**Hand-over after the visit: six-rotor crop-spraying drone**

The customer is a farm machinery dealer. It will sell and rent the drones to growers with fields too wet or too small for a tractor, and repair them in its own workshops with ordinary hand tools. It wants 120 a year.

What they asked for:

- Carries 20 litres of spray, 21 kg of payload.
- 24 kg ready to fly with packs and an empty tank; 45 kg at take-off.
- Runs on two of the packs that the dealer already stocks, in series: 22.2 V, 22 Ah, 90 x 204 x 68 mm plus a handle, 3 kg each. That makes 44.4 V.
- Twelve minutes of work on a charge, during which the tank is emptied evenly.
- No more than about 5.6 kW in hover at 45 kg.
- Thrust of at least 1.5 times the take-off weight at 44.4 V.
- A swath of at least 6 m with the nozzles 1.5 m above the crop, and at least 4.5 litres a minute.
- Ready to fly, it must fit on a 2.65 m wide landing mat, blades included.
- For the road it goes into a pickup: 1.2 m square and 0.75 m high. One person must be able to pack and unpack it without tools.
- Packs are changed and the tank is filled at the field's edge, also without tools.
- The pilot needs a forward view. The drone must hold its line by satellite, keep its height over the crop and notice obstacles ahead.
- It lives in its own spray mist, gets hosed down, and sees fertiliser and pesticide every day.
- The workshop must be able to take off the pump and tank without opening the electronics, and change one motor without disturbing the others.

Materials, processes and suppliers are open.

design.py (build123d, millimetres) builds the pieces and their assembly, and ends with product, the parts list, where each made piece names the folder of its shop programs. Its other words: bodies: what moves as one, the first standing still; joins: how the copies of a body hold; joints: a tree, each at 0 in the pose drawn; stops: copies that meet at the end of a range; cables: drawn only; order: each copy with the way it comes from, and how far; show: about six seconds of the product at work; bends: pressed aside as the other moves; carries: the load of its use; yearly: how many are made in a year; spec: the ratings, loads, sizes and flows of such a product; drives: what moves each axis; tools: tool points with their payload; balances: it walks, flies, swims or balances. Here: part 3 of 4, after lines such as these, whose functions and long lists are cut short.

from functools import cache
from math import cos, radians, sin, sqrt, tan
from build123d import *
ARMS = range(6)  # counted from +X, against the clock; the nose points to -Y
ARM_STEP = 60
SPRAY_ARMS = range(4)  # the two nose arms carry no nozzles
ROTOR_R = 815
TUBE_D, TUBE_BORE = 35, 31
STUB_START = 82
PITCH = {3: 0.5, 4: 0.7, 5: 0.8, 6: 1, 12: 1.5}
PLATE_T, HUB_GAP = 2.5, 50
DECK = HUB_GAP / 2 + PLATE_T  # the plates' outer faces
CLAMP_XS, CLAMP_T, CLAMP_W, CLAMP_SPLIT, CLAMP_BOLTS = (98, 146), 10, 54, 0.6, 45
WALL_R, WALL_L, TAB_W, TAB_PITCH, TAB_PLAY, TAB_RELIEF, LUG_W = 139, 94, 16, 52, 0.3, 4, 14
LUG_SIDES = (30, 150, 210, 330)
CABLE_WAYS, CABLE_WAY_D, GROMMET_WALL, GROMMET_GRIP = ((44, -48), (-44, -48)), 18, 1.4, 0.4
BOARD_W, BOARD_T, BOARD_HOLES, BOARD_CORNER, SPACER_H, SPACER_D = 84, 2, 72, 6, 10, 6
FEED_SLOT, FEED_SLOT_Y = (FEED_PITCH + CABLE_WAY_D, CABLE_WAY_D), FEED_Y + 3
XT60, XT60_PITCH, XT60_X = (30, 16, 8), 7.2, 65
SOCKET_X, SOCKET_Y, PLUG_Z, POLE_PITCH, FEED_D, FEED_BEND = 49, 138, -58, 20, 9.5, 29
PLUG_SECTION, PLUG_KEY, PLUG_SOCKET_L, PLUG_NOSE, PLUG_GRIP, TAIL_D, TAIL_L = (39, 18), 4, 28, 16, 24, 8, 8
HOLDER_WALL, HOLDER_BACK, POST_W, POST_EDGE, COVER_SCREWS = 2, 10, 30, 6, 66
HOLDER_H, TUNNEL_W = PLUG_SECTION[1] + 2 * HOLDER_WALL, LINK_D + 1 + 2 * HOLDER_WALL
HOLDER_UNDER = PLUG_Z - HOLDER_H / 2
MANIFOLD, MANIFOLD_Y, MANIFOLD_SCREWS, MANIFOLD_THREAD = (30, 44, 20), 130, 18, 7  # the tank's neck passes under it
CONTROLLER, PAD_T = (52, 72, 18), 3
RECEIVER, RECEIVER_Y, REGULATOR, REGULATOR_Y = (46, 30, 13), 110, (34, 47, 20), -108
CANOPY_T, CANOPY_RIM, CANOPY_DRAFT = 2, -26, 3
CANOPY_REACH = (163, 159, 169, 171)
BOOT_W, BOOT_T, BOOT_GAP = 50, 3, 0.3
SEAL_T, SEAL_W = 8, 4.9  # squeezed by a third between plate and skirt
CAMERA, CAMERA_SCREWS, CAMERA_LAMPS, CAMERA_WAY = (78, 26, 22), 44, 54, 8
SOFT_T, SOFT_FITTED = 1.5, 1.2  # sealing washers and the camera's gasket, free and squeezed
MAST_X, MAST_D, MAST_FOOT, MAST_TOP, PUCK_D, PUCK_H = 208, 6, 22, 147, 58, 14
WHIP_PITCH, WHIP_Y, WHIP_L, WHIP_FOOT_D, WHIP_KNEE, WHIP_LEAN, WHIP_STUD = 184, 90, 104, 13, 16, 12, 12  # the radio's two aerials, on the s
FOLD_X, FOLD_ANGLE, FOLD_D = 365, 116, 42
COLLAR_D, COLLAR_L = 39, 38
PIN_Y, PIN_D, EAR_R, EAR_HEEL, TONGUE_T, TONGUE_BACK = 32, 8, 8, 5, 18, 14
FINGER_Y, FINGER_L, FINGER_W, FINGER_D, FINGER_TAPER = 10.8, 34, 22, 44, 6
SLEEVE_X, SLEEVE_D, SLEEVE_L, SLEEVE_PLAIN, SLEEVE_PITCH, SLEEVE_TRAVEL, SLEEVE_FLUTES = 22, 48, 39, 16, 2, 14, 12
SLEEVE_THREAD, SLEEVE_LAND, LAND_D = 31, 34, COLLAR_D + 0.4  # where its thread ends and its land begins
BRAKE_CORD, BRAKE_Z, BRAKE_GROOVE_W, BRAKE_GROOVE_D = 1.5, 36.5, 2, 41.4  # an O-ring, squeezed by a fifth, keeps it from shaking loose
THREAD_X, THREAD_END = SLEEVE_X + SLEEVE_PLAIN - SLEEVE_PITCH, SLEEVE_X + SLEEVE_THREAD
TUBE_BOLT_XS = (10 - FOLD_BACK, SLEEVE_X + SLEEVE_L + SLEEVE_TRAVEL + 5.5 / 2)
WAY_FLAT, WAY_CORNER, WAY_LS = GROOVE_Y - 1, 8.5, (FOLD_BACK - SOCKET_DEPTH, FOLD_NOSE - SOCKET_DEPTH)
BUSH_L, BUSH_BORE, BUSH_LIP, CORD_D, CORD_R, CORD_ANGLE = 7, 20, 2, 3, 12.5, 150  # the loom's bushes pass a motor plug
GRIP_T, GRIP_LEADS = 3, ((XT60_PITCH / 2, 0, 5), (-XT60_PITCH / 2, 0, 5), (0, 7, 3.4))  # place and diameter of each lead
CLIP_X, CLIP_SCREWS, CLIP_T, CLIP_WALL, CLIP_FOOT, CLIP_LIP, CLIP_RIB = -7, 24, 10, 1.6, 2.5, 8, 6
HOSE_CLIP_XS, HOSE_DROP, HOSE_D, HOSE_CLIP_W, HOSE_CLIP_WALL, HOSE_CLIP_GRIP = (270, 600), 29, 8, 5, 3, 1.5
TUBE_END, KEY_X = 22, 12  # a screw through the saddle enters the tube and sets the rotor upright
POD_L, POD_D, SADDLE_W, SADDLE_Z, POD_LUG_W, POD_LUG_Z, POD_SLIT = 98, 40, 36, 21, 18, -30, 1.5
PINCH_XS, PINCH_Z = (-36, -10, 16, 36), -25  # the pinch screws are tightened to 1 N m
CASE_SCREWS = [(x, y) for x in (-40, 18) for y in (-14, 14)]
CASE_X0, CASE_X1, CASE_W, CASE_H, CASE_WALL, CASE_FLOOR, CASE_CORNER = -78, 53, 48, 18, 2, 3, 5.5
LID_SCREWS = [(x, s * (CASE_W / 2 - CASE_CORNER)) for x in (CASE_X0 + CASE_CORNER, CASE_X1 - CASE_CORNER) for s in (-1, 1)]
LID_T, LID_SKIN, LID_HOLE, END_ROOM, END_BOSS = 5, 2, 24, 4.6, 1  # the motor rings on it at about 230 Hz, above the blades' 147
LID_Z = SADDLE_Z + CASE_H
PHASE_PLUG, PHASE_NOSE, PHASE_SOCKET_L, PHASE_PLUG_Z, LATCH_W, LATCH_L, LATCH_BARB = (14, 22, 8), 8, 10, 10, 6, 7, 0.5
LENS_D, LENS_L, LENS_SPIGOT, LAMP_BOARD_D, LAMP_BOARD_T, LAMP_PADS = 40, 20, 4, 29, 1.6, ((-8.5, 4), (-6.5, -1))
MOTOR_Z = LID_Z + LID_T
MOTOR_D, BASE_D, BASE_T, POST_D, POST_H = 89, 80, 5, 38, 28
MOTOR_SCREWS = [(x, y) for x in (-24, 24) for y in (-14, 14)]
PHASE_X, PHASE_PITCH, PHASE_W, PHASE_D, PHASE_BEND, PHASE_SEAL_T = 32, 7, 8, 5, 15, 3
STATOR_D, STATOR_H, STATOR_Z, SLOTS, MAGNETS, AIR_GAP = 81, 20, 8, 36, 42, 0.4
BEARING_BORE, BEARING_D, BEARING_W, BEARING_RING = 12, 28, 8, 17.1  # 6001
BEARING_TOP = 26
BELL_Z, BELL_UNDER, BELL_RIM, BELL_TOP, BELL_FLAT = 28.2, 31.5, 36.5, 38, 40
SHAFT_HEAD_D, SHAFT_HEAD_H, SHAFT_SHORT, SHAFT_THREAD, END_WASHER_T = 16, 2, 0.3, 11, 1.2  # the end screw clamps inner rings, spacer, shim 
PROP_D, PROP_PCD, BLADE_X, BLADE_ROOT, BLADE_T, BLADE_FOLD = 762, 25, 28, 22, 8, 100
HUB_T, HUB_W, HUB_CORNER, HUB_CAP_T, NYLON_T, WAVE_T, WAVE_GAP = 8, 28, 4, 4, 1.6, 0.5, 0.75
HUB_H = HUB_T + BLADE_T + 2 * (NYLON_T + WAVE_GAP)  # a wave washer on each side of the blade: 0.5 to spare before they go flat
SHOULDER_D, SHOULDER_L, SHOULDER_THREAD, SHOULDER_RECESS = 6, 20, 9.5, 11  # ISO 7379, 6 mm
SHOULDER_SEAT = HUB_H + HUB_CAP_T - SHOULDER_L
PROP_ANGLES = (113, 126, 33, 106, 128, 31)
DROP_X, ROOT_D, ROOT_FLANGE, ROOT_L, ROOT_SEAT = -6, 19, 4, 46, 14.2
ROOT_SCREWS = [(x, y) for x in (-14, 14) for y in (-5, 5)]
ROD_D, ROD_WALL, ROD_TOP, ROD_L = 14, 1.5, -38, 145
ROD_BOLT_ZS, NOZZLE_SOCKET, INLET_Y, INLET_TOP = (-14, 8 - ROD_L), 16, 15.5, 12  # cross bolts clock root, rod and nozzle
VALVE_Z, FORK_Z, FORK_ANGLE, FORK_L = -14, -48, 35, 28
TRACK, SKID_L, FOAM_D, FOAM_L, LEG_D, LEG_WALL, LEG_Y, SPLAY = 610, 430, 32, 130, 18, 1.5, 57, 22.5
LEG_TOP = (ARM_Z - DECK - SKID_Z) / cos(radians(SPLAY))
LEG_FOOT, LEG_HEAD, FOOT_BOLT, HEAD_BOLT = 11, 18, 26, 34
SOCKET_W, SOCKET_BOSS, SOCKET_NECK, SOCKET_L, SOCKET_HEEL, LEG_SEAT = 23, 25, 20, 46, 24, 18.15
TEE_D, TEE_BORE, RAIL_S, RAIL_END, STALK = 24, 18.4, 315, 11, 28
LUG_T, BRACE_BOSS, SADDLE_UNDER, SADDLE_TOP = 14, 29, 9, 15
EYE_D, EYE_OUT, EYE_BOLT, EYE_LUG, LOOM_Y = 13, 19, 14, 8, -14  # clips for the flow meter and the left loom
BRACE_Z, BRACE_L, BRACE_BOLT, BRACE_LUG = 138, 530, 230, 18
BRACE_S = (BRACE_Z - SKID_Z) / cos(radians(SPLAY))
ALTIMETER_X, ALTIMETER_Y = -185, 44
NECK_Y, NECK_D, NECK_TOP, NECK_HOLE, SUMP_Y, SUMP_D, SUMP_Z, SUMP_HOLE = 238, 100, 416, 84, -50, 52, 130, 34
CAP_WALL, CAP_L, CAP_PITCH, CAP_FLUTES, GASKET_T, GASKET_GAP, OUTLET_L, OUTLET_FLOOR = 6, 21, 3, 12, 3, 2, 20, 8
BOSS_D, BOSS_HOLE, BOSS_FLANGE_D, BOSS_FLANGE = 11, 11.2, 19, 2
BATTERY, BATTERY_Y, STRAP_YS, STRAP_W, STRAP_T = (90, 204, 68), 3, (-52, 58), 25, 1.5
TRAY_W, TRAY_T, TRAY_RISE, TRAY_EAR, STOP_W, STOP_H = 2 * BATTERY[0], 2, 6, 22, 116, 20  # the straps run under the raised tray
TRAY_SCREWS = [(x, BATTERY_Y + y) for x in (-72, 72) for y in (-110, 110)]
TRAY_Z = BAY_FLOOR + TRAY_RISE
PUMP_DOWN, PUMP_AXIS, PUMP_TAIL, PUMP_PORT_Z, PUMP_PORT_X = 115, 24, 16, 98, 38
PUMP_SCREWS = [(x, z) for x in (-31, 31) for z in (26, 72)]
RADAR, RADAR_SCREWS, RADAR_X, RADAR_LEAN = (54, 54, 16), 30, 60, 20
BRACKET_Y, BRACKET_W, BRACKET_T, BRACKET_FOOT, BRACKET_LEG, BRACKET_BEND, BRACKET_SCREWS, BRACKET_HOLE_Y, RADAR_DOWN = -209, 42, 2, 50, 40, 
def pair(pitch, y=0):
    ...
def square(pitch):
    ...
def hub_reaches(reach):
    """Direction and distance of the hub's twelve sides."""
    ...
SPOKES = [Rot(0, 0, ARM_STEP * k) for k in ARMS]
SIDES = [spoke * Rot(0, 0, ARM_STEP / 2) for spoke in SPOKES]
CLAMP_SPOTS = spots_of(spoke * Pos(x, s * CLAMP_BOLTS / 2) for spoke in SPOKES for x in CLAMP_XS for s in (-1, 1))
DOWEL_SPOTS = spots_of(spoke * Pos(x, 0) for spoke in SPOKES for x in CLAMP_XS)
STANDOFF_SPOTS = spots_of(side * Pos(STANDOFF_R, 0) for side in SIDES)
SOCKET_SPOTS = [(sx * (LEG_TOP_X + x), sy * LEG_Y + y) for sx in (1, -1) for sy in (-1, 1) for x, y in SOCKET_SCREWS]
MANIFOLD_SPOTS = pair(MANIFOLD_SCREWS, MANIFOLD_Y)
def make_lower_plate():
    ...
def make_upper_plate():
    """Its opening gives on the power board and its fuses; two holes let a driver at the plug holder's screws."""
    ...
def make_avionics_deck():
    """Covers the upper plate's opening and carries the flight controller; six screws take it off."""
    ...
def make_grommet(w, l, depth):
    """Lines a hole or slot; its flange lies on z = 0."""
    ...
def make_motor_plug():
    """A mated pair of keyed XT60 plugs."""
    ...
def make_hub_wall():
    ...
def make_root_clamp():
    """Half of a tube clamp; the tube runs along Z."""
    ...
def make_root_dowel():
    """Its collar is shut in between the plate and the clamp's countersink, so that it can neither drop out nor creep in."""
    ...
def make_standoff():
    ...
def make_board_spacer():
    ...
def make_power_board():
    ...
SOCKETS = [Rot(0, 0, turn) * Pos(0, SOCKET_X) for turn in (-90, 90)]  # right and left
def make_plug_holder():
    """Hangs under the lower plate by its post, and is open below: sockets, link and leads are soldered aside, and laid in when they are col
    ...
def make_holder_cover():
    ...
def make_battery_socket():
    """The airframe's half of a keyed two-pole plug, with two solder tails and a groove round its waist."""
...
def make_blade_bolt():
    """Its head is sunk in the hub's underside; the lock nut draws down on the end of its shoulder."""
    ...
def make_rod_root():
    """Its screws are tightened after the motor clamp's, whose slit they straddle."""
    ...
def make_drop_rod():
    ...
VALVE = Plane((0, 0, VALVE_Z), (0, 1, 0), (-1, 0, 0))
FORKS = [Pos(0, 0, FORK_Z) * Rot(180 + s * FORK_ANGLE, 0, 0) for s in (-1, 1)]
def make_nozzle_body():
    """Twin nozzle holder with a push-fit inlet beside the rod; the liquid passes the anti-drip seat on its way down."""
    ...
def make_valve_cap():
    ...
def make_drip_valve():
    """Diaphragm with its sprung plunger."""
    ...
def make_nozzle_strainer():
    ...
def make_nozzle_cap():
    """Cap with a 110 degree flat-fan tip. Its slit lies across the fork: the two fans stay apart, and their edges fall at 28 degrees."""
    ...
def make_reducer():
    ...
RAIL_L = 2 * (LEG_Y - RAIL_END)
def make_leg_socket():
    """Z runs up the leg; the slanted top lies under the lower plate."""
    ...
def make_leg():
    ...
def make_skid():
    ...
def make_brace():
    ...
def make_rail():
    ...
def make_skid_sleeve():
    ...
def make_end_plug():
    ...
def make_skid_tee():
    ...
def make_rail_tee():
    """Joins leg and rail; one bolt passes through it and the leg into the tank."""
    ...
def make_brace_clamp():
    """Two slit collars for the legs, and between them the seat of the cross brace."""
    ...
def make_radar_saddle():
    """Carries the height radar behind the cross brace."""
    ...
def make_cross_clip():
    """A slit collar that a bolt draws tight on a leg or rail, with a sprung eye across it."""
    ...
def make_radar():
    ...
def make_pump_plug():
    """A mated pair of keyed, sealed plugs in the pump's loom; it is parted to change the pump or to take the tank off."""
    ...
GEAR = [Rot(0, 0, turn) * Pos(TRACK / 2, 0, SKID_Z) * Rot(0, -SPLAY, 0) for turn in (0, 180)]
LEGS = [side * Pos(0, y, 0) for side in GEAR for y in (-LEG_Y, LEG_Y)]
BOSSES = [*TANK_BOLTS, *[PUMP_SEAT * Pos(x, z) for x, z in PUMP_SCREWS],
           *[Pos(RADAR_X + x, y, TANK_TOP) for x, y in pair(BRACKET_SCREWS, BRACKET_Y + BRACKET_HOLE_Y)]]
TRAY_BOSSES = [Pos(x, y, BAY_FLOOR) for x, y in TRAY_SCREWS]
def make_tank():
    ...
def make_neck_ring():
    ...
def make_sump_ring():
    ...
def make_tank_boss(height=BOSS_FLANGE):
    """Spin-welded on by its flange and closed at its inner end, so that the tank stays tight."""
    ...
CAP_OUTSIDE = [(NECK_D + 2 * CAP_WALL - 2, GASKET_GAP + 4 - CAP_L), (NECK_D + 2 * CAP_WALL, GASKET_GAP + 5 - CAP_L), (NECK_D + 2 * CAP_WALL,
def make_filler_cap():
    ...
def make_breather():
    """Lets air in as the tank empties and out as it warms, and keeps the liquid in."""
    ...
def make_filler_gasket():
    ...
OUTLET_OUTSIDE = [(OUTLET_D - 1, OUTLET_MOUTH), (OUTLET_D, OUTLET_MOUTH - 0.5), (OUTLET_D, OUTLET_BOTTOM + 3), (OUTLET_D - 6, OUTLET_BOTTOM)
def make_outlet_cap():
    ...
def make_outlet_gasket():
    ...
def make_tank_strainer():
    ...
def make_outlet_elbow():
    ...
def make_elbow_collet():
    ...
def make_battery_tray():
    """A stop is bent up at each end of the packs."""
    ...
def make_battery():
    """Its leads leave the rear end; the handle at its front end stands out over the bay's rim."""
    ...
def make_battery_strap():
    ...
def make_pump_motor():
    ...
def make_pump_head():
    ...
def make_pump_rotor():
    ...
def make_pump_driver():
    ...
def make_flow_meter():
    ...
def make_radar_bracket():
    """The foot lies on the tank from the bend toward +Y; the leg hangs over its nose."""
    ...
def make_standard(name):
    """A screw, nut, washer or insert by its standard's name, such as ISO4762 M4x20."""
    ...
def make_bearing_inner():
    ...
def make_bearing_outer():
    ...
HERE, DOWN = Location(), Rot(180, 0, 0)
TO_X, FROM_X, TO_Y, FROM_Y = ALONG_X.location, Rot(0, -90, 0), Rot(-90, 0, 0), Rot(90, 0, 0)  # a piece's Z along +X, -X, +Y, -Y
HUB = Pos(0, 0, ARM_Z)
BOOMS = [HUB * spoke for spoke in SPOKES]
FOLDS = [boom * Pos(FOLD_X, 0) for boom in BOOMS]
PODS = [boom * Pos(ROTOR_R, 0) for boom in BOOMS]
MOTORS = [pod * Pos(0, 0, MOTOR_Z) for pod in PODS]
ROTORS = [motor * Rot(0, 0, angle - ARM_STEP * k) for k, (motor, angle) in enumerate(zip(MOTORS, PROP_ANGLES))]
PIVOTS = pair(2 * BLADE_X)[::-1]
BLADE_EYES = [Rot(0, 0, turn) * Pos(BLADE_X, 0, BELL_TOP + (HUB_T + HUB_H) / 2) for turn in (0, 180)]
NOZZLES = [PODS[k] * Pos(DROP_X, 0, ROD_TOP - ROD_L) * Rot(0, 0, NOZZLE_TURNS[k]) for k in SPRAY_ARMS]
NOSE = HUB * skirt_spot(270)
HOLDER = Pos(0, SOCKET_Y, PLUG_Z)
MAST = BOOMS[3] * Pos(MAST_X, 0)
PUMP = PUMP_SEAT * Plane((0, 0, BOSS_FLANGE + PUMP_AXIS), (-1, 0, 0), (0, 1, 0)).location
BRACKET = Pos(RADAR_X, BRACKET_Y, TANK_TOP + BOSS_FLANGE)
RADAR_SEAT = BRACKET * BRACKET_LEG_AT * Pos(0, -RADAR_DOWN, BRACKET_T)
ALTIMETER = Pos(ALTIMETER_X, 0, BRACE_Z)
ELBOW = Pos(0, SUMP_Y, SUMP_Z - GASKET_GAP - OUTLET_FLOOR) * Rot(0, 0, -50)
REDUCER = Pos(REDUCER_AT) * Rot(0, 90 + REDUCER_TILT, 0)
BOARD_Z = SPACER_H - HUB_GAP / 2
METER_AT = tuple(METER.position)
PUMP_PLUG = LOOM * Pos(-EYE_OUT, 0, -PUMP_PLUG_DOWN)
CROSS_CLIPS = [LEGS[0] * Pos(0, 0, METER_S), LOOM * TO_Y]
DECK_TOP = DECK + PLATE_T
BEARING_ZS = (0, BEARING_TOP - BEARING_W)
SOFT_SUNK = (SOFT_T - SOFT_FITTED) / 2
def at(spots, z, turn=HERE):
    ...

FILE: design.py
ON_HUB = {
    "Lower plate": [Pos(0, 0, -DECK)],
    "Upper plate": [Pos(0, 0, HUB_GAP / 2)],
    "Hub wall": [side * Pos(WALL_R, 0) * TO_X for side in SIDES],
    "Root dowel": at(DOWEL_SPOTS, -DECK) + at(DOWEL_SPOTS, DECK, DOWN),
    "Clamp bolt": at(CLAMP_SPOTS, -DECK, DOWN),
    "Clamp nut": at(CLAMP_SPOTS, DECK),
    "Standoff": at(STANDOFF_SPOTS, -HUB_GAP / 2),
    "Standoff screw": at(STANDOFF_SPOTS, -DECK, DOWN),
    "Avionics deck": [Pos(0, 0, DECK)],
    "Deck screw": at(STANDOFF_SPOTS, DECK_TOP),
    "Way grommet": at(CABLE_WAYS, -HUB_GAP / 2),
    "Feed grommet": [Pos(0, FEED_SLOT_Y, -HUB_GAP / 2)],
    "Motor plug": [spoke * Pos(XT60_X, 0) for spoke in SPOKES],
    "Socket screw": at(SOCKET_SPOTS, -HUB_GAP / 2),
    "Board spacer": at(square(BOARD_HOLES), -HUB_GAP / 2),
    "Spacer screw": at(square(BOARD_HOLES), -DECK, DOWN),
    "Power board": [Pos(0, 0, BOARD_Z)],
    "Board screw": at(square(BOARD_HOLES), BOARD_Z + BOARD_T),
    "Plug holder": [HOLDER],
    "Holder insert": [HOLDER * p for p in at(pair(COVER_SCREWS), 0, DOWN)],
    "Battery socket": [HOLDER * socket for socket in SOCKETS],
    "Series link": [HOLDER * Pos(0, POLE_PITCH / 2)],
    "Holder cover": [HOLDER],
    "Cover screw": [HOLDER * p for p in at(pair(COVER_SCREWS), -HOLDER_H / 2, DOWN)],
    "Battery plug": [HOLDER * socket * Pos(0, PLUG_SOCKET_L) for socket in SOCKETS],
    "Hose manifold": [Pos(0, MANIFOLD_Y, HOLDER_UNDER)],
    "Manifold screw": at(MANIFOLD_SPOTS, -HUB_GAP / 2),
    "Damping pad": [Pos(0, 0, DECK_TOP)],
    "Flight controller": [Pos(0, 0, DECK_TOP + PAD_T)],
    "Receiver": [Pos(0, RECEIVER_Y, DECK)],
    "Regulator": [Pos(0, REGULATOR_Y, DECK)],
    "Canopy": [HERE],
    "Canopy seal": [Pos(0, 0, DECK - (PLATE_T + SEAL_T) / 2)],
    "Root boot": [Rot(0, 0, a) * Pos(reach + BOOT_GAP, 0) * TO_X for a, reach in hub_reaches(CANOPY_REACH)[::2]],
    "Canopy lug": [Rot(0, 0, a) for a in LUG_SIDES],
    "Lug insert": [skirt_spot(a, CANOPY_T) for a in LUG_SIDES],
    "Sealing washer": [skirt_spot(a, SOFT_SUNK) for a in LUG_SIDES],
    "Canopy screw": [skirt_spot(a, -SOFT_FITTED) for a in LUG_SIDES],
    "Whip washer": [seat * Pos(0, 0, -SOFT_SUNK) for seat in WHIP_SEATS],
    "Whip": [seat * Pos(0, 0, SOFT_FITTED) for seat in WHIP_SEATS],
    "Whip nut": [seat * Pos(0, 0, -CANOPY_T) * DOWN for seat in WHIP_SEATS],
}
ON_NOSE = {
    "Camera gasket": [Pos(0, 0, -SOFT_SUNK)],
    "Camera": [Pos(0, 0, SOFT_FITTED)],
    "Camera lamp": at(pair(CAMERA_LAMPS), SOFT_FITTED + CAMERA[2] - 3),
    "Camera screw": at(pair(CAMERA_SCREWS), -CANOPY_T, DOWN),
}
ON_MAST = {
    "Mast foot": [HERE],
    "Mast bolt": [Pos(0, LUG_T / 2, -26) * TO_Y],
    "Mast nut": [Pos(0, -LUG_T / 2, -26) * FROM_Y],
    "Mast": [Pos(0, 0, MAST_FOOT)],
    "Antenna": [Pos(0, 0, MAST_TOP)],
}
ON_STUB = {
    "Root clamp": [turn * Pos(x, 0) * TO_X for turn in (DOWN, HERE) for x in CLAMP_XS],
    "Stub tube": [Pos(STUB_START, 0)],
    "Lead grip": [Pos(STUB_START, 0) * TO_X],
    "Stub bush": [Pos(STUB_START + GRIP_T, 0) * TO_X],
    "Fold inner": [Pos(FOLD_X, 0)],
    "Stub liner": [Pos(FOLD_X - WAY_LS[0], 0) * TO_X],
    "Stub bolt": [turn * Pos(FOLD_X + TUBE_BOLT_XS[0], 0, COLLAR_D / 2) for turn in (HERE, DOWN)],
    "Fold pin": [Pos(FOLD_X, PIN_Y, FOLD_D / 2)],
    "Pin washer": [Pos(FOLD_X, PIN_Y, FOLD_D / 2 - PIN_GRIP) * DOWN],
    "Pin nut": [Pos(FOLD_X, PIN_Y, FOLD_D / 2 - PIN_GRIP - 1.6) * DOWN],
    "Arm clip": [Pos(FOLD_X + CLIP_X, -FINGER_D / 2)],
    "Clip screw": [Pos(FOLD_X + CLIP_X, -FINGER_D / 2 - CLIP_FOOT, z) * FROM_Y for z, _ in pair(CLIP_SCREWS)],
}
ON_FOLD = {
    "Fold outer": [HERE],
    "Arm tube": [Pos(ARM_START - FOLD_X, 0)],
    "Arm liner": [Pos(WAY_LS[1], 0) * Rot(0, 180, 0) * TO_X],
    "Arm bolt": [turn * Pos(TUBE_BOLT_XS[1], 0, COLLAR_D / 2) for turn in (HERE, DOWN)],
    "Arm bush": [Pos(ROTOR_R + TUBE_END - BUSH_L - FOLD_X, 0) * TO_X],
}
ON_SLEEVE = {"Lock sleeve": [Pos(SLEEVE_X, 0) * TO_X], "Sleeve ring": [Pos(SLEEVE_X + BRAKE_Z, 0) * TO_X]}
ON_POD = {
    "Motor clamp": [HERE],
    "Pinch screw": [Pos(x, POD_LUG_W / 2, PINCH_Z) * TO_Y for x in PINCH_XS],
    "Controller case": [Pos(0, 0, SADDLE_Z)],
    "Case screw": at(CASE_SCREWS, SADDLE_Z + CASE_FLOOR),
    "Key screw": [Pos(KEY_X, 0, SADDLE_Z + CASE_FLOOR)],
    "Speed controller": [Pos(0, 0, SADDLE_Z + CASE_FLOOR)],
    "Phase plug": [Pos(PHASE_MOUTH, 0, SADDLE_Z + CASE_FLOOR + PHASE_PLUG_Z)],
    "Case lid": [Pos(0, 0, LID_Z)],
    "Lid screw": at(LID_SCREWS, MOTOR_Z),
    "Lamp lens": [Pos(POD_L / 2, 0) * TO_X],
    "Lamp board": [Pos(POD_L / 2 + LENS_INSIDE[1][1] - LAMP_BOARD_T, 0) * TO_X],
}
ON_MOTOR = {
    "Motor base": [HERE],
    "Motor screw": at(MOTOR_SCREWS, -LID_T, DOWN),
    "Lead grommet": [Pos(PHASE_X, 0, BASE_T - PHASE_SEAL_T)],
    "Stator": [Pos(0, 0, STATOR_Z)],
    "Bearing outer": [Pos(0, 0, z) for z in BEARING_ZS],
    "Bearing spacer": [Pos(0, 0, BEARING_W)],
}
ON_ROTOR = {
    "Bearing inner": [Pos(0, 0, z) for z in BEARING_ZS],
    "Inner spacer": [Pos(0, 0, BEARING_W)],
    "Bell shim": [Pos(0, 0, BEARING_TOP)],
    "Motor shaft": [HERE],
    "End washer": [DOWN],
    "End screw": [Pos(0, 0, -END_WASHER_T) * DOWN],
    "Bell": [HERE],
    "Magnet ring": [HERE],
    "Prop hub": [Pos(0, 0, BELL_TOP)],
    "Prop cap": [Pos(0, 0, BELL_TOP + HUB_H)],
    "Prop screw": at(PROP_SPOTS, BELL_TOP + HUB_H + HUB_CAP_T),
    "Blade washer": at(PIVOTS, BELL_TOP + HUB_T + WAVE_GAP) + at(PIVOTS, BELL_TOP + HUB_H - WAVE_GAP - NYLON_T),
    "Wave washer": at(PIVOTS, BELL_TOP + HUB_T) + at(PIVOTS, BELL_TOP + HUB_H - WAVE_GAP),
    "Blade bolt": at(PIVOTS, BELL_TOP + SHOULDER_SEAT, DOWN),
    "Blade nut": at(PIVOTS, BELL_TOP + HUB_H + HUB_CAP_T),
}
ON_DROP = {
    "Rod root": [Pos(DROP_X, 0, POD_LUG_Z)],
    "Root screw": [Pos(DROP_X, 0) * p for p in at(ROOT_SCREWS, POD_LUG_Z - ROOT_FLANGE, DOWN)],
    "Drop rod": [Pos(DROP_X, 0, ROD_TOP)],
    "Rod bolt": [Pos(DROP_X, ROOT_D / 2, ROD_TOP + ROD_BOLT_ZS[0]) * TO_Y],
    "Rod nut": [Pos(DROP_X, -ROOT_D / 2, ROD_TOP + ROD_BOLT_ZS[0]) * FROM_Y],
    "Hose reducer": [REDUCER],
    "Arm hose clip": [Pos(HOSE_CLIP_XS[1] - ROTOR_R - HOSE_CLIP_W / 2, 0) * TO_X],
}
ON_NOZZLE = {
    "Nozzle body": [HERE],
    "Drip valve": [VALVE.location],
    "Valve cap": [VALVE.location],
    "Nozzle strainer": [fork * Pos(0, 0, FORK_L) for fork in FORKS],
    "Nozzle cap": [fork * Pos(0, 0, FORK_L) for fork in FORKS],
}
ON_ROD_END = {"Nozzle bolt": [Pos(ROOT_D / 2, 0, ROD_L + ROD_BOLT_ZS[1]) * TO_X], "Nozzle nut": [Pos(-ROOT_D / 2, 0, ROD_L + ROD_BOLT_ZS[1]) * FROM_X]}

ON_LEG = {
    "Leg socket": [Pos(0, 0, LEG_TOP)],
    "Leg": [HERE],
    "Leg bolt": [Pos(0, -SOCKET_W / 2, LEG_TOP - HEAD_BOLT) * FROM_Y],
    "Leg nut": [Pos(0, SOCKET_W / 2, LEG_TOP - HEAD_BOLT) * TO_Y],
    "Tank bolt": [Pos(TEE_D / 2 + 1, 0, RAIL_S) * TO_X],
    "Skid tee": [HERE],
    "Tee bolt": [Pos(TEE_D / 2 + 0.5, 0, z) * TO_X for z in (FOOT_BOLT, 0)],
    "Tee nut": [Pos(-TEE_D / 2 - 0.5, 0, z) * FROM_X for z in (FOOT_BOLT, 0)],
}
ON_GEAR = {
    "Rail tee": [Pos(0, -LEG_Y, RAIL_S), Pos(0, LEG_Y, RAIL_S) * DOWN],
    "Rail": [Pos(0, -RAIL_L / 2, RAIL_S) * TO_Y],
    "Brace clamp": [Pos(0, 0, BRACE_S)],
    "Collar bolt": [Pos(LUG_T / 2, y, BRACE_S - 14) * TO_X for y, _ in pair(2 * (LEG_Y + BRACE_LUG))],
    "Collar nut": [Pos(-LUG_T / 2, y, BRACE_S - 14) * FROM_X for y, _ in pair(2 * (LEG_Y + BRACE_LUG))],
    "Skid": [TO_Y],
    "Skid sleeve": [turn * Pos(0, 0, SKID_L / 2 - FOAM_L) for turn in (FROM_Y, TO_Y)],
    "Skid plug": [turn * Pos(0, 0, SKID_L / 2 - 2) for turn in (FROM_Y, TO_Y)],
}
ON_PUMP = {
    "Pump motor": [HERE], "Pump head": [HERE], "Pump rotor": [HERE], "Pump driver": [HERE],
    "Pump screw": [Pos(x, 4 - PUMP_AXIS, z) * TO_Y for x, z in PUMP_SCREWS],
}
BELOW_HUB = {
    "Brace": [Pos(0, 0, BRACE_Z) * Rot(0, 90, 0)],
    "Brace plug": [Pos(0, 0, BRACE_Z) * turn * Pos(0, 0, BRACE_L / 2) for turn in (TO_X, FROM_X)],
    "Brace bolt": at(pair(2 * BRACE_BOLT), BRACE_Z + BRACE_BOSS / 2),
    "Brace nut": at(pair(2 * BRACE_BOLT), BRACE_Z - BRACE_BOSS / 2, DOWN),
    "Radar saddle": [ALTIMETER],
    "Saddle bolt": [ALTIMETER * Pos(0, 0, SADDLE_TOP)],
    "Saddle nut": [ALTIMETER * Pos(0, 0, -LEG_D / 2) * DOWN],
    "Height radar": [ALTIMETER * Pos(0, ALTIMETER_Y, SADDLE_UNDER) * DOWN],
    "Height radar screw": [ALTIMETER * p for p in at(pair(RADAR_SCREWS, ALTIMETER_Y), SADDLE_TOP)],
    "Tank": [HERE],
    "Tank boss": BOSSES,
    "Tray boss": TRAY_BOSSES,
    "Neck ring": [Pos(0, NECK_Y, NECK_TOP)],
    "Sump ring": [Pos(0, SUMP_Y, SUMP_Z) * DOWN],
    "Filler cap": [Pos(0, NECK_Y, NECK_TOP)],
    "Filler gasket": [Pos(0, NECK_Y, NECK_TOP - (GASKET_T - GASKET_GAP) / 2)],
    "Breather": [Pos(0, NECK_Y, NECK_TOP + CAP_OUTSIDE[-1][1])],
    "Outlet cap": [Pos(0, SUMP_Y, SUMP_Z)],
    "Outlet gasket": [Pos(0, SUMP_Y, SUMP_Z - (GASKET_T + GASKET_GAP) / 2)],
    "Tank strainer": [Pos(0, SUMP_Y, SUMP_Z - GASKET_GAP)],
    "Outlet elbow": [ELBOW],
    "Elbow collet": [ELBOW * Pos(20, 0, -21) * TO_X],
    "Flow meter": [Pos(METER_AT)],
    "Cross clip": CROSS_CLIPS,
    "Pump plug": [PUMP_PLUG],
    "Eye bolt": [clip * Pos(EYE_BOLT, EYE_LUG / 2) * TO_Y for clip in CROSS_CLIPS],
    "Eye nut": [clip * Pos(EYE_BOLT, -EYE_LUG / 2) * FROM_Y for clip in CROSS_CLIPS],
    "Radar bracket": [BRACKET],
    "Bracket screw": [BRACKET * p for p in at(pair(BRACKET_SCREWS, BRACKET_HOLE_Y), BRACKET_T)],
    "Obstacle radar": [RADAR_SEAT],
    "Radar screw": [RADAR_SEAT * p for p in at(pair(RADAR_SCREWS), -BRACKET_T, DOWN)],
    "Battery tray": [Pos(0, BATTERY_Y, TRAY_Z)],
    "Tray screw": at(TRAY_SCREWS, TRAY_Z + TRAY_T),
    "Battery": at(pair(BATTERY[0], BATTERY_Y), TRAY_Z + TRAY_T),
    "Battery strap": [Pos(0, y, TRAY_Z) for y in STRAP_YS],
}
PLACES = {name: [frame * place for frame in frames for place in places] for frames, table in (
    ([HUB], ON_HUB), ([NOSE], ON_NOSE), ([MAST], ON_MAST), (BOOMS, ON_STUB), (FOLDS, ON_FOLD), (PODS, ON_POD), (MOTORS, ON_MOTOR), (ROTORS, ON_ROTOR),
    (FOLDS, ON_SLEEVE), (ROTORS[::2], {"Left blade": BLADE_EYES}), (ROTORS[1::2], {"Right blade": BLADE_EYES}),
    (BOOMS[:len(SPRAY_ARMS)], {"Stub hose clip": [Pos(HOSE_CLIP_XS[0] - HOSE_CLIP_W / 2, 0) * TO_X]}), (PODS[:len(SPRAY_ARMS)], ON_DROP), (NOZZLES, ON_NOZZLE | ON_ROD_END),
    (LEGS, ON_LEG), (GEAR, ON_GEAR), ([PUMP], ON_PUMP), ([HERE], BELOW_HUB)) for name, places in table.items()}

STANDARD = {
    "Clamp bolt": "ISO4762 M4x65", "Clamp nut": "ISO10511 M4", "Standoff screw": "ISO7380 M4x10", "Deck screw": "ISO7380 M4x12", "Socket screw": "ISO7380 M4x10",
    "Spacer screw": "ISO7380 M3x8", "Board screw": "ISO7380 M3x6", "Manifold screw": "ISO4762 M3x50", "Holder insert": "INSERT M3x4", "Cover screw": "ISO7380 M3x16", "Whip nut": "ISO10511 M6",
    "Lug insert": "INSERT M4x6", "Canopy screw": "ISO7380 M4x10", "Camera screw": "ISO7380 M3x8", "Mast bolt": "ISO4762 M3x20", "Mast nut": "ISO10511 M3",
    "Pin washer": "ISO7089 M6", "Pin nut": "ISO10511 M6", "Clip screw": "ISO4762 M3x8", "Pinch screw": "ISO4762 M4x16", "Case screw": "ISO10642 M4x8",
    "Lid screw": "ISO7380 M3x10", "Motor screw": "ISO7380 M4x10", "End washer": "ISO7093 M5", "End screw": "ISO7380 M5x10", "Prop screw": "ISO7380 M4x30",
    "Blade washer": "NYLON M6", "Wave washer": "DIN137 M6", "Root screw": "ISO4762 M3x10", "Leg bolt": "ISO4762 M4x30", "Leg nut": "ISO10511 M4", "Tank bolt": "ISO4762 M5x50",
    "Tee bolt": "ISO7380 M3x30", "Tee nut": "ISO10511 M3", "Collar bolt": "ISO4762 M3x20", "Collar nut": "ISO10511 M3", "Pump screw": "ISO7380 M5x12",
    "Brace bolt": "ISO4762 M3x35", "Brace nut": "ISO10511 M3", "Saddle bolt": "ISO4762 M3x30", "Saddle nut": "ISO10511 M3", "Height radar screw": "ISO7380 M3x12",
    "Bracket screw": "ISO7380 M5x10", "Radar screw": "ISO7380 M3x8", "Tray screw": "ISO7380 M5x12", "Key screw": "ISO10642 M4x10", "Blade nut": "ISO10511 M5",
    "Stub bolt": "ISO4762 M3x4", "Arm bolt": "ISO4762 M3x4", "Nozzle bolt": "ISO7380 M3x25", "Nozzle nut": "ISO10511 M3",
    "Rod bolt": "ISO7380 M3x25", "Rod nut": "ISO10511 M3", "Eye bolt": "ISO4762 M3x16", "Eye nut": "ISO10511 M3",
}


def copies(name, piece=None):
    piece = make_standard(STANDARD[name]) if piece is None else piece
    return [place * piece for place in PLACES[name]]


if __name__ == "__main__":
    assembly = Compound(children=[
        *copies("Lower plate", make_lower_plate()),  # Lower plate
        *copies("Upper plate", make_upper_plate()),  # Upper plate
        *copies("Hub wall", make_hub_wall()),  # Hub wall
        *copies("Root dowel", make_root_dowel()),  # Root dowel
        *copies("Clamp bolt"),  # Clamp bolt
        *copies("Clamp nut"),  # Clamp nut
        *copies("Standoff", make_standoff()),  # Standoff
        *copies("Standoff screw"),  # Standoff screw
        *copies("Avionics deck", make_avionics_deck()),  # Avionics deck
        *copies("Deck screw"),  # Deck screw
        *copies("Way grommet", make_grommet(CABLE_WAY_D, CABLE_WAY_D, PLATE_T)),  # Way grommet
        *copies("Feed grommet", make_grommet(*FEED_SLOT, PLATE_T)),  # Feed grommet
        *copies("Motor plug", make_motor_plug()),  # Motor plug
        *copies("Socket screw"),  # Socket screw
        *copies("Board spacer", make_board_spacer()),  # Board spacer
        *copies("Spacer screw"),  # Spacer screw
        *copies("Power board", make_power_board()),  # Power board
        *copies("Board screw"),  # Board screw
        *copies("Plug holder", make_plug_holder()),  # Plug holder
        *copies("Holder insert"),  # Holder insert
        *copies("Battery socket", make_battery_socket()),  # Battery socket
        *copies("Series link", make_series_link()),  # Series link
        *copies("Holder cover", make_holder_cover()),  # Holder cover
        *copies("Cover screw"),  # Cover screw
        *copies("Battery plug", make_battery_plug()),  # Battery plug
        *copies("Hose manifold", make_manifold()),  # Hose manifold
        *copies("Manifold screw"),  # Manifold screw
        *copies("Damping pad", make_damping_pad()),  # Damping pad
        *copies("Flight controller", make_module(CONTROLLER)),  # Flight controller
        *copies("Receiver", make_module(RECEIVER)),  # Receiver
        *copies("Regulator", make_module(REGULATOR)),  # Regulator
        *copies("Canopy", make_canopy()),  # Canopy
        *copies("Canopy seal", make_canopy_seal()),  # Canopy seal
        *copies("Root boot", make_root_boot()),  # Root boot
        *copies("Canopy lug", make_canopy_lug()),  # Canopy lug
        *copies("Lug insert"),  # Lug insert
        *copies("Sealing washer", make_sealing_washer()),  # Sealing washer
        *copies("Canopy screw"),  # Canopy screw
        *copies("Whip washer", make_whip_washer()),  # Whip washer
        *copies("Whip", make_whip()),  # Whip
        *copies("Whip nut"),  # Whip nut
        *copies("Camera gasket", make_camera_gasket()),  # Camera gasket
        *copies("Camera", make_camera()),  # Camera
        *copies("Camera lamp", make_camera_lamp()),  # Camera lamp
        *copies("Camera screw"),  # Camera screw
        *copies("Mast foot", make_mast_foot()),  # Mast foot
        *copies("Mast bolt"),  # Mast bolt
        *copies("Mast nut"),  # Mast nut
        *copies("Mast", make_mast()),  # Mast
        *copies("Antenna", make_antenna()),  # Antenna
        *copies("Root clamp", make_root_clamp()),  # Root clamp
        *copies("Stub tube", make_stub_tube()),  # Stub tube
        *copies("Stub bolt"),  # Stub bolt
        *copies("Stub bush", make_loom_bush()),  # Stub bush
        *copies("Lead grip", make_lead_grip()),  # Lead grip
        *copies("Fold inner", make_fold_inner()),  # Fold inner
        *copies("Stub liner", make_way_liner(WAY_LS[0])),  # Stub liner
        *copies("Fold pin", make_fold_pin()),  # Fold pin
        *copies("Pin washer"),  # Pin washer
        *copies("Pin nut"),  # Pin nut
        *copies("Arm clip", make_arm_clip()),  # Arm clip
        *copies("Clip screw"),  # Clip screw
        *copies("Fold outer", make_fold_outer()),  # Fold outer
        *copies("Arm liner", make_way_liner(WAY_LS[1])),  # Arm liner
        *copies("Arm tube", make_arm_tube()),  # Arm tube
        *copies("Arm bolt"),  # Arm bolt
        *copies("Arm bush", make_loom_bush()),  # Arm bush
        *copies("Motor clamp", make_motor_clamp()),  # Motor clamp
        *copies("Pinch screw"),  # Pinch screw
        *copies("Controller case", make_controller_case()),  # Controller case
        *copies("Case screw"),  # Case screw
        *copies("Key screw"),  # Key screw
        *copies("Speed controller", make_speed_controller()),  # Speed controller
        *copies("Phase plug", make_phase_plug()),  # Phase plug
        *copies("Case lid", make_case_lid()),  # Case lid
        *copies("Lid screw"),  # Lid screw
        *copies("Lamp lens", make_lamp_lens()),  # Lamp lens
        *copies("Lamp board", make_lamp_board()),  # Lamp board
        *copies("Motor base", make_motor_base()),  # Motor base
        *copies("Motor screw"),  # Motor screw
        *copies("Lead grommet", make_lead_grommet()),  # Lead grommet
        *copies("Stator", make_stator()),  # Stator
        *copies("Bearing outer", make_bearing_outer()),  # Bearing outer
        *copies("Bearing spacer", make_bearing_spacer()),  # Bearing spacer
        *copies("Bearing inner", make_bearing_inner()),  # Bearing inner
        *copies("Inner spacer", make_inner_spacer()),  # Inner spacer
        *copies("Bell shim", make_bell_shim()),  # Bell shim
        *copies("Motor shaft", make_motor_shaft()),  # Motor shaft
        *copies("End washer"),  # End washer
        *copies("End screw"),  # End screw
        *copies("Bell", make_bell()),  # Bell
        *copies("Magnet ring", make_magnet_ring()),  # Magnet ring
        *copies("Prop hub", make_prop_hub()),  # Prop hub
        *copies("Prop cap", make_prop_cap()),  # Prop cap
        *copies("Prop screw"),  # Prop screw
        *copies("Blade washer"),  # Blade washer
        *copies("Wave washer"),  # Wave washer
        *copies("Blade bolt", make_blade_bolt()),  # Blade bolt
        *copies("Blade nut"),  # Blade nut
        *copies("Lock sleeve", make_lock_sleeve()),  # Lock sleeve
        *copies("Sleeve ring", make_sleeve_ring()),  # Sleeve ring
        *copies("Left blade", make_blade(1)),  # Left blade
        *copies("Right blade", make_blade(-1)),  # Right blade
        *copies("Stub hose clip", make_hose_clip()),  # Stub hose clip
        *copies("Rod root", make_rod_root()),  # Rod root
        *copies("Root screw"),  # Root screw
        *copies("Drop rod", make_drop_rod()),  # Drop rod
        *copies("Rod bolt"),  # Rod bolt
        *copies("Rod nut"),  # Rod nut
        *copies("Hose reducer", make_reducer()),  # Hose reducer
        *copies("Arm hose clip", make_hose_clip()),  # Arm hose clip
        *copies("Nozzle body", make_nozzle_body()),  # Nozzle body
        *copies("Drip valve", make_drip_valve()),  # Drip valve
        *copies("Valve cap", make_valve_cap()),  # Valve cap
        *copies("Nozzle strainer", make_nozzle_strainer()),  # Nozzle strainer
        *copies("Nozzle cap", make_nozzle_cap()),  # Nozzle cap
        *copies("Nozzle bolt"),  # Nozzle bolt
        *copies("Nozzle nut"),  # Nozzle nut
        *copies("Leg socket", make_leg_socket()),  # Leg socket
        *copies("Leg", make_leg()),  # Leg
        *copies("Leg bolt"),  # Leg bolt
        *copies("Leg nut"),  # Leg nut
        *copies("Tank bolt"),  # Tank bolt
        *copies("Skid tee", make_skid_tee()),  # Skid tee
        *copies("Tee bolt"),  # Tee bolt
        *copies("Tee nut"),  # Tee nut
        *copies("Rail tee", make_rail_tee()),  # Rail tee
        *copies("Rail", make_rail()),  # Rail
        *copies("Brace clamp", make_brace_clamp()),  # Brace clamp
        *copies("Collar bolt"),  # Collar bolt
        *copies("Collar nut"),  # Collar nut
        *copies("Skid", make_skid()),  # Skid
        *copies("Skid sleeve", make_skid_sleeve()),  # Skid sleeve
        *copies("Skid plug", make_end_plug()),  # Skid plug
        *copies("Pump motor", make_pump_motor()),  # Pump motor
        *copies("Pump head", make_pump_head()),  # Pump head
        *copies("Pump rotor", make_pump_rotor()),  # Pump rotor
        *copies("Pump driver", make_pump_driver()),  # Pump driver
        *copies("Pump screw"),  # Pump screw
        *copies("Brace", make_brace()),  # Brace
        *copies("Brace plug", make_end_plug()),  # Brace plug
        *copies("Brace bolt"),  # Brace bolt
        *copies("Brace nut"),  # Brace nut
        *copies("Radar saddle", make_radar_saddle()),  # Radar saddle
        *copies("Saddle bolt"),  # Saddle bolt
        *copies("Saddle nut"),  # Saddle nut
        *copies("Height radar", make_radar()),  # Height radar
        *copies("Height radar screw"),  # Height radar screw
        *copies("Tank", make_tank()),  # Tank
        *copies("Tank boss", make_tank_boss()),  # Tank boss
        *copies("Tray boss", make_tank_boss(TRAY_RISE)),  # Tray boss
        *copies("Neck ring", make_neck_ring()),  # Neck ring
        *copies("Sump ring", make_sump_ring()),  # Sump ring
        *copies("Filler cap", make_filler_cap()),  # Filler cap
        *copies("Filler gasket", make_filler_gasket()),  # Filler gasket
        *copies("Breather", make_breather()),  # Breather
        *copies("Outlet cap", make_outlet_cap()),  # Outlet cap
        *copies("Outlet gasket", make_outlet_gasket()),  # Outlet gasket
        *copies("Tank strainer", make_tank_strainer()),  # Tank strainer
        *copies("Outlet elbow", make_outlet_elbow()),  # Outlet elbow
        *copies("Elbow collet", make_elbow_collet()),  # Elbow collet
        *copies("Flow meter", make_flow_meter()),  # Flow meter
        *copies("Cross clip", make_cross_clip()),  # Cross clip
        *copies("Pump plug", make_pump_plug()),  # Pump plug
        *copies("Eye bolt"),  # Eye bolt
        *copies("Eye nut"),  # Eye nut
        *copies("Radar bracket", make_radar_bracket()),  # Radar bracket
        *copies("Bracket screw"),  # Bracket screw
        *copies("Obstacle radar", make_radar()),  # Obstacle radar
        *copies("Radar screw"),  # Radar screw
        *copies("Battery tray", make_battery_tray()),  # Battery tray
        *copies("Tray screw"),  # Tray screw
        *copies("Battery", make_battery()),  # Battery
        *copies("Battery strap", make_battery_strap()),  # Battery strap
    ])


# ---------------------------------------------------------------- product
def every(*names):
    return [f"{name}-{n + 1}" for name in names for n in range(len(PLACES[name]))]


def share(name, k, of=len(ARMS)):
    """The copies that belong to arm, leg or side k."""
    each = len(PLACES[name]) // of
    return every(name)[k * each:(k + 1) * each]


def point(frame, *local):
    return [round(v, 3) for v in (frame * Pos(*local)).position] if local else [round(v, 3) for v in frame.position]


def way(frame, *local):
    return [round(v, 5) for v in (frame * Pos(Vector(local).normalized())).position - frame.position]


def made(name, material, finish, **more):
    return {name: {"folder": name.lower().replace(" ", "_"), "material": material, "finish": finish, **more}}


def bought(name, sold_as, finish, grams, **more):
    return {name: {"bought": sold_as, "finish": finish, "grams": grams, **more}}


def thread(male, d, start, end, pitch=None):
    return {"male": male, "d": d, "pitch": pitch or PITCH[d], "from": list(start), "to": list(end)}


def sockets(d, spots, start, end):
    return [thread(False, d, (x, y, start), (x, y, end)) for x, y in spots]


ALUMINIUM, LAMINATE, NYLON, STAINLESS = "aluminium 6061-T6", "phenolic laminate", "PA12", "stainless steel 303"
BLACK, WHITE, ANODISED, CARBON, SILVER = "black plastic", "#f4f4f4 plastic", "black anodised", "#1c1c1e plastic", "#d4d6d9 anodised"
NOZZLE_UNIT, PUMP_UNIT = "twin flat-fan nozzle with anti-drip valve and push-fit inlet, 1.25 l/min", "diaphragm pump 5 l/min with pressure switch, brushless motor and driver, 44 V 60 W"
MOTOR_SET, CAMERA_UNIT, ELBOW_UNIT = "frameless outrunner motor 8120, 100 rpm/V, 50 V 3000 W", "HD camera with two lamps, 12 V 6 W", "swivel push-fit elbow M12 x 1.5 with captive seal, for 8 mm hose"
END_PLUG, RUBBER, HARD_ALLOY = "rubber end plug for 18 x 1.5 tube", "rubber EPDM", "aluminium 7075-T6"


def sold_as(name):
    """Screws and nuts are stainless; a screw that has no nylon-insert nut has a locking patch."""
    kind = STANDARD[name].split()[0]
    threaded, patched = kind in ("ISO4762", "ISO7380", "ISO10642", "ISO10511"), "bolt" not in name or name in ("Tank bolt", "Stub bolt", "Arm bolt")
    return STANDARD[name] + " stainless" * threaded + " with locking patch" * (threaded and patched and kind != "ISO10511")


PIECES = {
    **made("Lower plate", HARD_ALLOY, ANODISED), **made("Upper plate", HARD_ALLOY, ANODISED), **made("Avionics deck", LAMINATE, CARBON),
    **made("Hub wall", LAMINATE, CARBON), **made("Battery tray", "aluminium 5052-H32", SILVER), **made("Series link", "copper", "tin"), **made("Lead grommet", RUBBER, "black rubber"),
    **made("Root clamp", ALUMINIUM, ANODISED), **made("Standoff", ALUMINIUM, "#b01820 anodised"), **made("Board spacer", ALUMINIUM, "#b01820 anodised"),
    **made("Power board", "FR4", "green"), **made("Lamp board", "FR4", "white"), **made("Plug holder", NYLON, BLACK), **made("Holder cover", NYLON, BLACK),
    **made("Root dowel", STAINLESS, "stainless steel"), **made("Stub liner", NYLON, BLACK), **made("Arm liner", NYLON, BLACK),
    **made("Stub bush", NYLON, BLACK, folder="loom_bush"), **made("Arm bush", NYLON, BLACK, folder="loom_bush"),
    **made("Canopy", "ASA", "#009a66 plastic"), **made("Canopy lug", NYLON, BLACK), **made("Canopy seal", "foam", "black rubber"), **made("Damping pad", "foam", "black rubber"),
    **made("Mast foot", NYLON, BLACK), **made("Mast", HARD_ALLOY, SILVER), **made("Lead grip", RUBBER, "black rubber"), **made("Cross clip", NYLON, BLACK, flexible=True),
    **made("Fold inner", HARD_ALLOY, ANODISED), **made("Fold pin", STAINLESS, "stainless steel"), **made("Arm clip", NYLON, BLACK, flexible=True),
    **made("Fold outer", HARD_ALLOY, ANODISED, threads=[thread(True, FOLD_D, (THREAD_END, 0, 0), (THREAD_X, 0, 0), SLEEVE_PITCH)]),
    **made("Lock sleeve", ALUMINIUM, ANODISED, threads=[thread(False, FOLD_D, (0, 0, SLEEVE_THREAD), (0, 0, SLEEVE_PLAIN), SLEEVE_PITCH)]),
    **made("Stub hose clip", RUBBER, "black rubber", folder="hose_clip"), **made("Arm hose clip", RUBBER, "black rubber", folder="hose_clip"), **made("Root boot", RUBBER, "black rubber"),
    **made("Motor clamp", "aluminium 6063-T6", SILVER), **made("Controller case", ALUMINIUM, SILVER), **made("Case lid", ALUMINIUM, SILVER),
    **made("Lamp lens", "acrylic", "clear"), **made("Motor base", ALUMINIUM, SILVER), **made("Bell", ALUMINIUM, SILVER),
    **made("Motor shaft", STAINLESS, "stainless steel"), **made("Bearing spacer", ALUMINIUM, "aluminium"), **made("Bell shim", STAINLESS, "stainless steel"),
    **made("Inner spacer", STAINLESS, "stainless steel"), **made("Prop hub", ALUMINIUM, ANODISED), **made("Prop cap", ALUMINIUM, ANODISED),
    **made("Rod root", ALUMINIUM, ANODISED), **made("Drop rod", ALUMINIUM, ANODISED),
    **made("Leg socket", ALUMINIUM, ANODISED), **made("Leg", ALUMINIUM, ANODISED), **made("Skid", HARD_ALLOY, ANODISED), **made("Rail", ALUMINIUM, ANODISED),
    **made("Brace", ALUMINIUM, ANODISED), **made("Skid sleeve", "foam", "#2b2b2b rubber"),
    **made("Skid tee", NYLON, BLACK), **made("Rail tee", NYLON, BLACK), **made("Brace clamp", NYLON, BLACK), **made("Radar saddle", NYLON, BLACK),
    **made("Tank", "HDPE", WHITE), **made("Neck ring", "HDPE", WHITE, threads=[thread(True, NECK_D, (0, 0, 0), (0, 0, -16.5), CAP_PITCH)]),
    **made("Sump ring", "HDPE", WHITE, threads=[thread(True, SUMP_D, (0, 0, 0), (0, 0, -14.5), CAP_PITCH)]),
    **made("Filler cap", "HDPE", BLACK, threads=[thread(False, NECK_D, (0, 0, CAP_OUTSIDE[0][1]), (0, 0, 0), CAP_PITCH)]),
    **made("Outlet cap", "acetal (POM)", WHITE, threads=[thread(False, SUMP_D, (0, 0, OUTLET_OUTSIDE[0][1]), (0, 0, 0), CAP_PITCH)]),
    **made("Camera gasket", RUBBER, "black rubber"), **made("Filler gasket", "foam", "black rubber"), **made("Outlet gasket", "foam", "black rubber"), **made("Radar bracket", "aluminium 5052-H32", ANODISED),
    **bought("Stub tube", f"carbon fibre tube {TUBE_D} x {TUBE_BORE}, {STUB_L} long, cross-drilled", CARBON, 86, material="carbon fibre"),
    **bought("Arm tube", f"carbon fibre tube {TUBE_D} x {TUBE_BORE}, {ARM_L} long, cross-drilled", CARBON, 141, material="carbon fibre"),
    **bought("Stator", MOTOR_SET, "copper", 380), **bought("Magnet ring", MOTOR_SET, "blackened steel", 148),
    "Bearing inner": {"bought": "BEARING 6001 2RS"}, "Bearing outer": {"bought": "BEARING 6001 2RS"}, "Sleeve ring": {"bought": f"ORING {COLLAR_D}x{BRAKE_CORD}"},
    **bought("Speed controller", "potted field-oriented speed controller with a sealed phase socket, 14S 80 A", BLACK, 85),
    **bought("Phase plug", "keyed three-pole plug with latch and seal, 60 A and 90 A at peak", "#d9b318 plastic", 6, material="PA6"),
    **bought("Pump plug", "keyed three-pole plug pair with locking ring, IP67, 60 V 5 A", "#c0202a plastic", 14),
    **bought("Left blade", "folding propeller blade 30 x 10.5 CCW", "#1e1b1a plastic", 72, material="PA6-GF30"),
    **bought("Right blade", "folding propeller blade 30 x 10.5 CW", "#1e1b1a plastic", 72, material="PA6-GF30"),
    **bought("Blade bolt", "shoulder screw 6 x 20, M5, class 12.9, black oxide, oiled", "blackened steel", 8, threads=[thread(True, 5, (0, 0, -SHOULDER_L), (0, 0, -SHOULDER_L - SHOULDER_THREAD))]),
    **bought("Nozzle body", NOZZLE_UNIT, BLACK, 32), **bought("Valve cap", NOZZLE_UNIT, BLACK, 7), **bought("Drip valve", NOZZLE_UNIT, "black rubber", 2),
    **bought("Nozzle strainer", NOZZLE_UNIT, "stainless steel", 1), **bought("Nozzle cap", NOZZLE_UNIT, "#00a870 plastic", 7),
    **bought("Hose reducer", "push-fit reducer for 8 and 6 mm hose", BLACK, 5),
    **bought("Hose manifold", "push-fit manifold for five 8 mm hoses", BLACK, 32, threads=sockets(3, pair(MANIFOLD_SCREWS), 0, -MANIFOLD_THREAD)),
    **bought("Pump motor", PUMP_UNIT, "#d9b318 paint", 170), **bought("Pump head", PUMP_UNIT, BLACK, 140), **bought("Pump rotor", PUMP_UNIT, "steel", 70),
    **bought("Pump driver", PUMP_UNIT, "#8c2430 paint", 15), **bought("Flow meter", "turbine flow meter for 8 mm hose, 5 V", BLACK, 25),
    **bought("Outlet elbow", ELBOW_UNIT, BLACK, 14, threads=[thread(True, 12, (0, 0, 0), (0, 0, OUTLET_FLOOR - 1))]), **bought("Elbow collet", ELBOW_UNIT, "#1c48b0 plastic", 1),
    **bought("Tank strainer", "strainer basket 31 x 24, 50 mesh", "stainless steel", 6),
    **bought("Tank boss", "closed spin-weld boss with a moulded-in brass thread M5", WHITE, 4, material="HDPE", threads=sockets(5, [(0, 0)], BOSS_FLANGE, -8.5)),
    **bought("Tray boss", "closed spin-weld standoff with a moulded-in brass thread M5", WHITE, 6, material="HDPE", threads=sockets(5, [(0, 0)], TRAY_RISE, -8.5)),
    **bought("Skid plug", END_PLUG, "black rubber", 1, material=RUBBER), **bought("Brace plug", END_PLUG, "black rubber", 1, material=RUBBER),
    **bought("Way grommet", "rubber grommet for a hole of 18", "black rubber", 0.5, material=RUBBER),
    **bought("Feed grommet", "oval rubber grommet for a slot 18 x 42", "black rubber", 1, material=RUBBER),
    **bought("Breather", "tank breather, duckbill inlet and umbrella relief valve", "black rubber", 0.5, material=RUBBER),
    **bought("Motor plug", "plug pair XT60, 30 A and 60 A at peak", "#d9b318 plastic", 7),
    **bought("Sealing washer", "rubber washer 4.2 x 9 x 1.5", "black rubber", 0.1, material=RUBBER),
    **bought("Battery", "lithium-polymer pack 6S 22.2 V 22 Ah 25C, cased, with handle, protection and thermistor", "#e2e3e6 plastic", 3000),
    **bought("Battery strap", "hook-and-loop strap 25 mm", "#d8d8d8 fabric", 18, material="fabric", flexible=True),
    **bought("Battery socket", "keyed two-pole anti-spark socket QS12, 250 A and 500 A at peak", BLACK, 35),
    **bought("Battery plug", "keyed two-pole anti-spark plug QS12, 250 A and 500 A at peak", "#c0202a plastic", 35),
    **bought("Flight controller", "flight controller with two inertial units, 5 V 5 W", "#3a3c40 paint", 90),
    **bought("Receiver", "radio receiver and video link with two aerial sockets, 12 V 4 W", BLACK, 40), **bought("Regulator", "regulator 15-100 V to 12 V 6 A and 5 V 3 A", "aluminium", 72),
    **bought("Antenna", "RTK satellite antenna with compass, 5 V", "#f2f0ea plastic", 45),
    **bought("Whip", "hinged whip aerial 2.4 GHz on an M6 stud, with coaxial lead and plug", BLACK, 12, threads=[thread(True, 6, (0, 0, 0), (0, 0, -WHIP_STUD))]),
    **bought("Whip washer", "rubber washer 6.2 x 13 x 1.5", "black rubber", 0.2, material=RUBBER),
    **bought("Camera", CAMERA_UNIT, BLACK, 60, threads=sockets(3, pair(CAMERA_SCREWS), 0, 8)), **bought("Camera lamp", CAMERA_UNIT, "clear", 1),
    **bought("Obstacle radar", "obstacle radar 24 GHz with a sealed M8 plug, 12 V 2 W", "#252322 plastic", 85, threads=sockets(3, pair(RADAR_SCREWS), 0, 7)),
    **bought("Height radar", "height radar 24 GHz with a sealed M8 plug, 12 V 2 W", "#252322 plastic", 85, threads=sockets(3, pair(RADAR_SCREWS), 0, 7)),
    **{name: {"bought": sold_as(name)} for name in STANDARD},
    **bought("End washer", STANDARD["End washer"], "stainless steel", 1.5, material="stainless steel 304"),
}


def blades(k):
    return share("Right blade" if k % 2 else "Left blade", k // 2, len(ARMS) // 2)


def on_arm(k):
    held = [copy for name in (*ON_FOLD, *ON_POD, *ON_MOTOR) for copy in share(name, k)]
    return held + [copy for name in (*ON_DROP, *ON_NOZZLE, *ON_ROD_END) for copy in share(name, k, len(SPRAY_ARMS))]


def joined(first, second, how):
    """Each copy of the first with its share of the second."""
    return [[a, b, how] for k, a in enumerate(every(first)) for b in share(second, k, len(PLACES[first]))]

JOINS = [
    # Epoxy with glass beads, which keep the carbon off the aluminium; 5.7 MPa at a socket's mouth under full thrust
    *joined("Stub tube", "Fold inner", "glue"), *joined("Arm tube", "Fold outer", "glue"),
    *joined("Fold inner", "Stub liner", "glue"), *joined("Fold outer", "Arm liner", "glue"), *joined("Stub tube", "Stub bush", "glue"), *joined("Arm tube", "Arm bush", "glue"),
    *joined("Controller case", "Case lid", "glue"),  # a film of silicone sealant, which is cut to open the case
    *joined("Arm tube", "Motor clamp", "clamp"), *joined("Motor clamp", "Lamp lens", "glue"), *joined("Lamp lens", "Lamp board", "glue"),
    *joined("Controller case", "Speed controller", "glue"),  # heat-conducting tape
    *joined("Speed controller", "Phase plug", "snap"),
    *joined("Motor base", "Stator", "glue"), *joined("Motor base", "Bearing outer", "press"),
    *joined("Motor base", "Lead grommet", "press"), *joined("Motor shaft", "Bearing inner", "press"), *joined("Motor shaft", "Bell", "press"), *joined("Bell", "Magnet ring", "glue"),
    *joined("Rod root", "Drop rod", "glue"),
    *[[f"{tube} tube-{k + 1}", f"{tube} hose clip-{k + 1}", "press"] for tube in ("Stub", "Arm") for k in SPRAY_ARMS],
    *[[f"Hub wall-{a // ARM_STEP + 1}", lug, "glue"] for a, lug in zip(LUG_SIDES, every("Canopy lug"))],
    *joined("Canopy lug", "Lug insert", "press"), *joined("Plug holder", "Holder insert", "press"),  # set hot on their knurls
    # Seal, pad and avionics stick by double-sided tape and can be peeled off
    *[["Upper plate-1", copy, "glue"] for copy in every("Canopy seal", "Receiver", "Regulator")], *joined("Avionics deck", "Damping pad", "glue"), *joined("Damping pad", "Flight controller", "glue"),
    *joined("Series link", "Battery socket", "solder"),
    *joined("Battery socket", "Battery plug", "press"),  # by its sprung contacts; a hand pulls it
    ["Stub tube-4", "Mast foot-1", "clamp"], *joined("Mast foot", "Mast", "glue"), *joined("Mast", "Antenna", "glue"),
    *joined("Brace clamp", "Leg", "clamp"), *joined("Skid", "Skid sleeve", "press"), *joined("Skid", "Skid plug", "press"), *joined("Brace", "Brace plug", "press"),
    *[["Tank-1", copy, "weld"] for copy in every("Tank boss", "Tray boss", "Neck ring", "Sump ring")],  # spin-welded
    *joined("Stub tube", "Lead grip", "press"), *joined("Stub tube", "Root boot", "press"), *[["Lower plate-1", copy, "press"] for copy in every("Way grommet", "Feed grommet")], *joined("Filler cap", "Breather", "press"),
    *joined("Rail", "Rail tee", "glue"), ["Leg-1", "Cross clip-1", "clamp"], ["Flow meter-1", "Cross clip-1", "clamp"], ["Rail-2", "Cross clip-2", "clamp"],
    *joined("Outlet cap", "Outlet gasket", "press"), *joined("Outlet gasket", "Tank strainer", "press"), *joined("Filler cap", "Filler gasket", "press"),
    *[[strap, copy, "tie"] for strap in every("Battery strap") for copy in every("Battery", "Battery tray")],  # closed by hook and loop
]

UP = [0, 0, 1]
UNLOCKED = 360 * SLEEVE_TRAVEL // SLEEVE_PITCH
STOWED_BLADE = 84


def stowed(k):
    """Arm k ready to fold: its sleeve run back, its blades laid along it."""
    n = k % len(ARMS)
    across = (90 + ARM_STEP * n - PROP_ANGLES[n]) % 360
    return {f"lock {n + 1}": UNLOCKED, f"rotor {n + 1}": across * (-1) ** n, f"blade {n + 1}a": STOWED_BLADE, f"blade {n + 1}b": -STOWED_BLADE}


BODIES = {"frame": ["Lower plate-1"], "pump rotor": every("Pump rotor"), "filler cap": every("Filler cap", "Filler gasket", "Breather")}
JOINTS = [
    {"name": "pump", "type": "hinge", "on": "frame", "moves": "pump rotor", "at": point(PUMP, 0, 0, 30), "axis": way(PUMP, 0, 0, 1)},
    {"name": "filler", "type": "screw", "on": "frame", "moves": "filler cap", "at": [0, NECK_Y, NECK_TOP], "axis": UP, "pitch": CAP_PITCH, "range": [0, 2160], "comes_out": True},
]
STOPS = []
for k in ARMS:
    n, ahead, further = k + 1, (k + 1) % len(ARMS) + 1, (k + 2) % len(ARMS) + 1
    BODIES |= {f"arm {n}": on_arm(k), f"sleeve {n}": [copy for name in ON_SLEEVE for copy in share(name, k)], f"rotor {n}": [copy for name in ON_ROTOR for copy in share(name, k)]}
    JOINTS += [
        # The six arms are folded together, a little at a time, each making room for the one behind it
        {"name": f"fold {n}", "type": "hinge", "on": "frame", "moves": f"arm {n}", "at": point(FOLDS[k], 0, PIN_Y, 0), "axis": UP, "range": [0, FOLD_ANGLE],
         "after": {**stowed(k), **stowed(k + 1), **stowed(k + 2), f"fold {further}": 80, f"fold {ahead}": FOLD_ANGLE}, "holds_by": [f"Lock sleeve-{n}", f"Fold inner-{n}"]},
        # Seven turns free the finger and bring the sleeve against the tube's bolts
        {"name": f"lock {n}", "type": "screw", "on": f"arm {n}", "moves": f"sleeve {n}", "at": point(FOLDS[k], SLEEVE_X + SLEEVE_L / 2, 0, 0), "axis": way(FOLDS[k], 1, 0, 0),
         "pitch": SLEEVE_PITCH, "range": [0, UNLOCKED]},
        {"name": f"rotor {n}", "type": "hinge", "on": f"arm {n}", "moves": f"rotor {n}", "at": point(MOTORS[k], 0, 0, BEARING_TOP / 2), "axis": [0, 0, (-1) ** k]},
    ]
    STOPS += [{"joint": f"fold {n}", "at": 0, "between": [f"Fold outer-{n}", f"Fold inner-{n}"]}, {"joint": f"fold {n}", "at": FOLD_ANGLE, "between": [f"Arm tube-{n}", f"Arm clip-{ahead}"]},
              {"joint": f"lock {n}", "at": UNLOCKED, "between": [f"Lock sleeve-{n}", share("Arm bolt", k)[0]]}]
    for side, blade, eye, washer in zip("ab", blades(k), BLADE_EYES, share("Blade washer", k)):
        BODIES[f"blade {n}{side}"] = [blade]
        JOINTS.append({"name": f"blade {n}{side}", "type": "hinge", "on": f"rotor {n}", "moves": f"blade {n}{side}", "at": point(ROTORS[k] * eye), "axis": UP,
                       "range": [-BLADE_FOLD, BLADE_FOLD], "holds_by": [washer, blade]})


# Order of assembly
def put(copies, frame=HERE, local=UP, travel=60):
    return {"put": copies, "from": way(frame, *local), "travel": travel}


def group(name, steps, frame=HERE, local=UP, travel=60):
    return [{"group": name, "steps": steps}, put([f"@{name}"], frame, local, travel)]


BATTERY_LIFT = 38  # clears the rim and the radar's screws; a pack is drawn out forward by its handle, which then has 45 mm of room under the hub
BELOW, OUT, IN, LEFT, RIGHT = (0, 0, -1), (1, 0, 0), (-1, 0, 0), (0, 1, 0), (0, -1, 0)
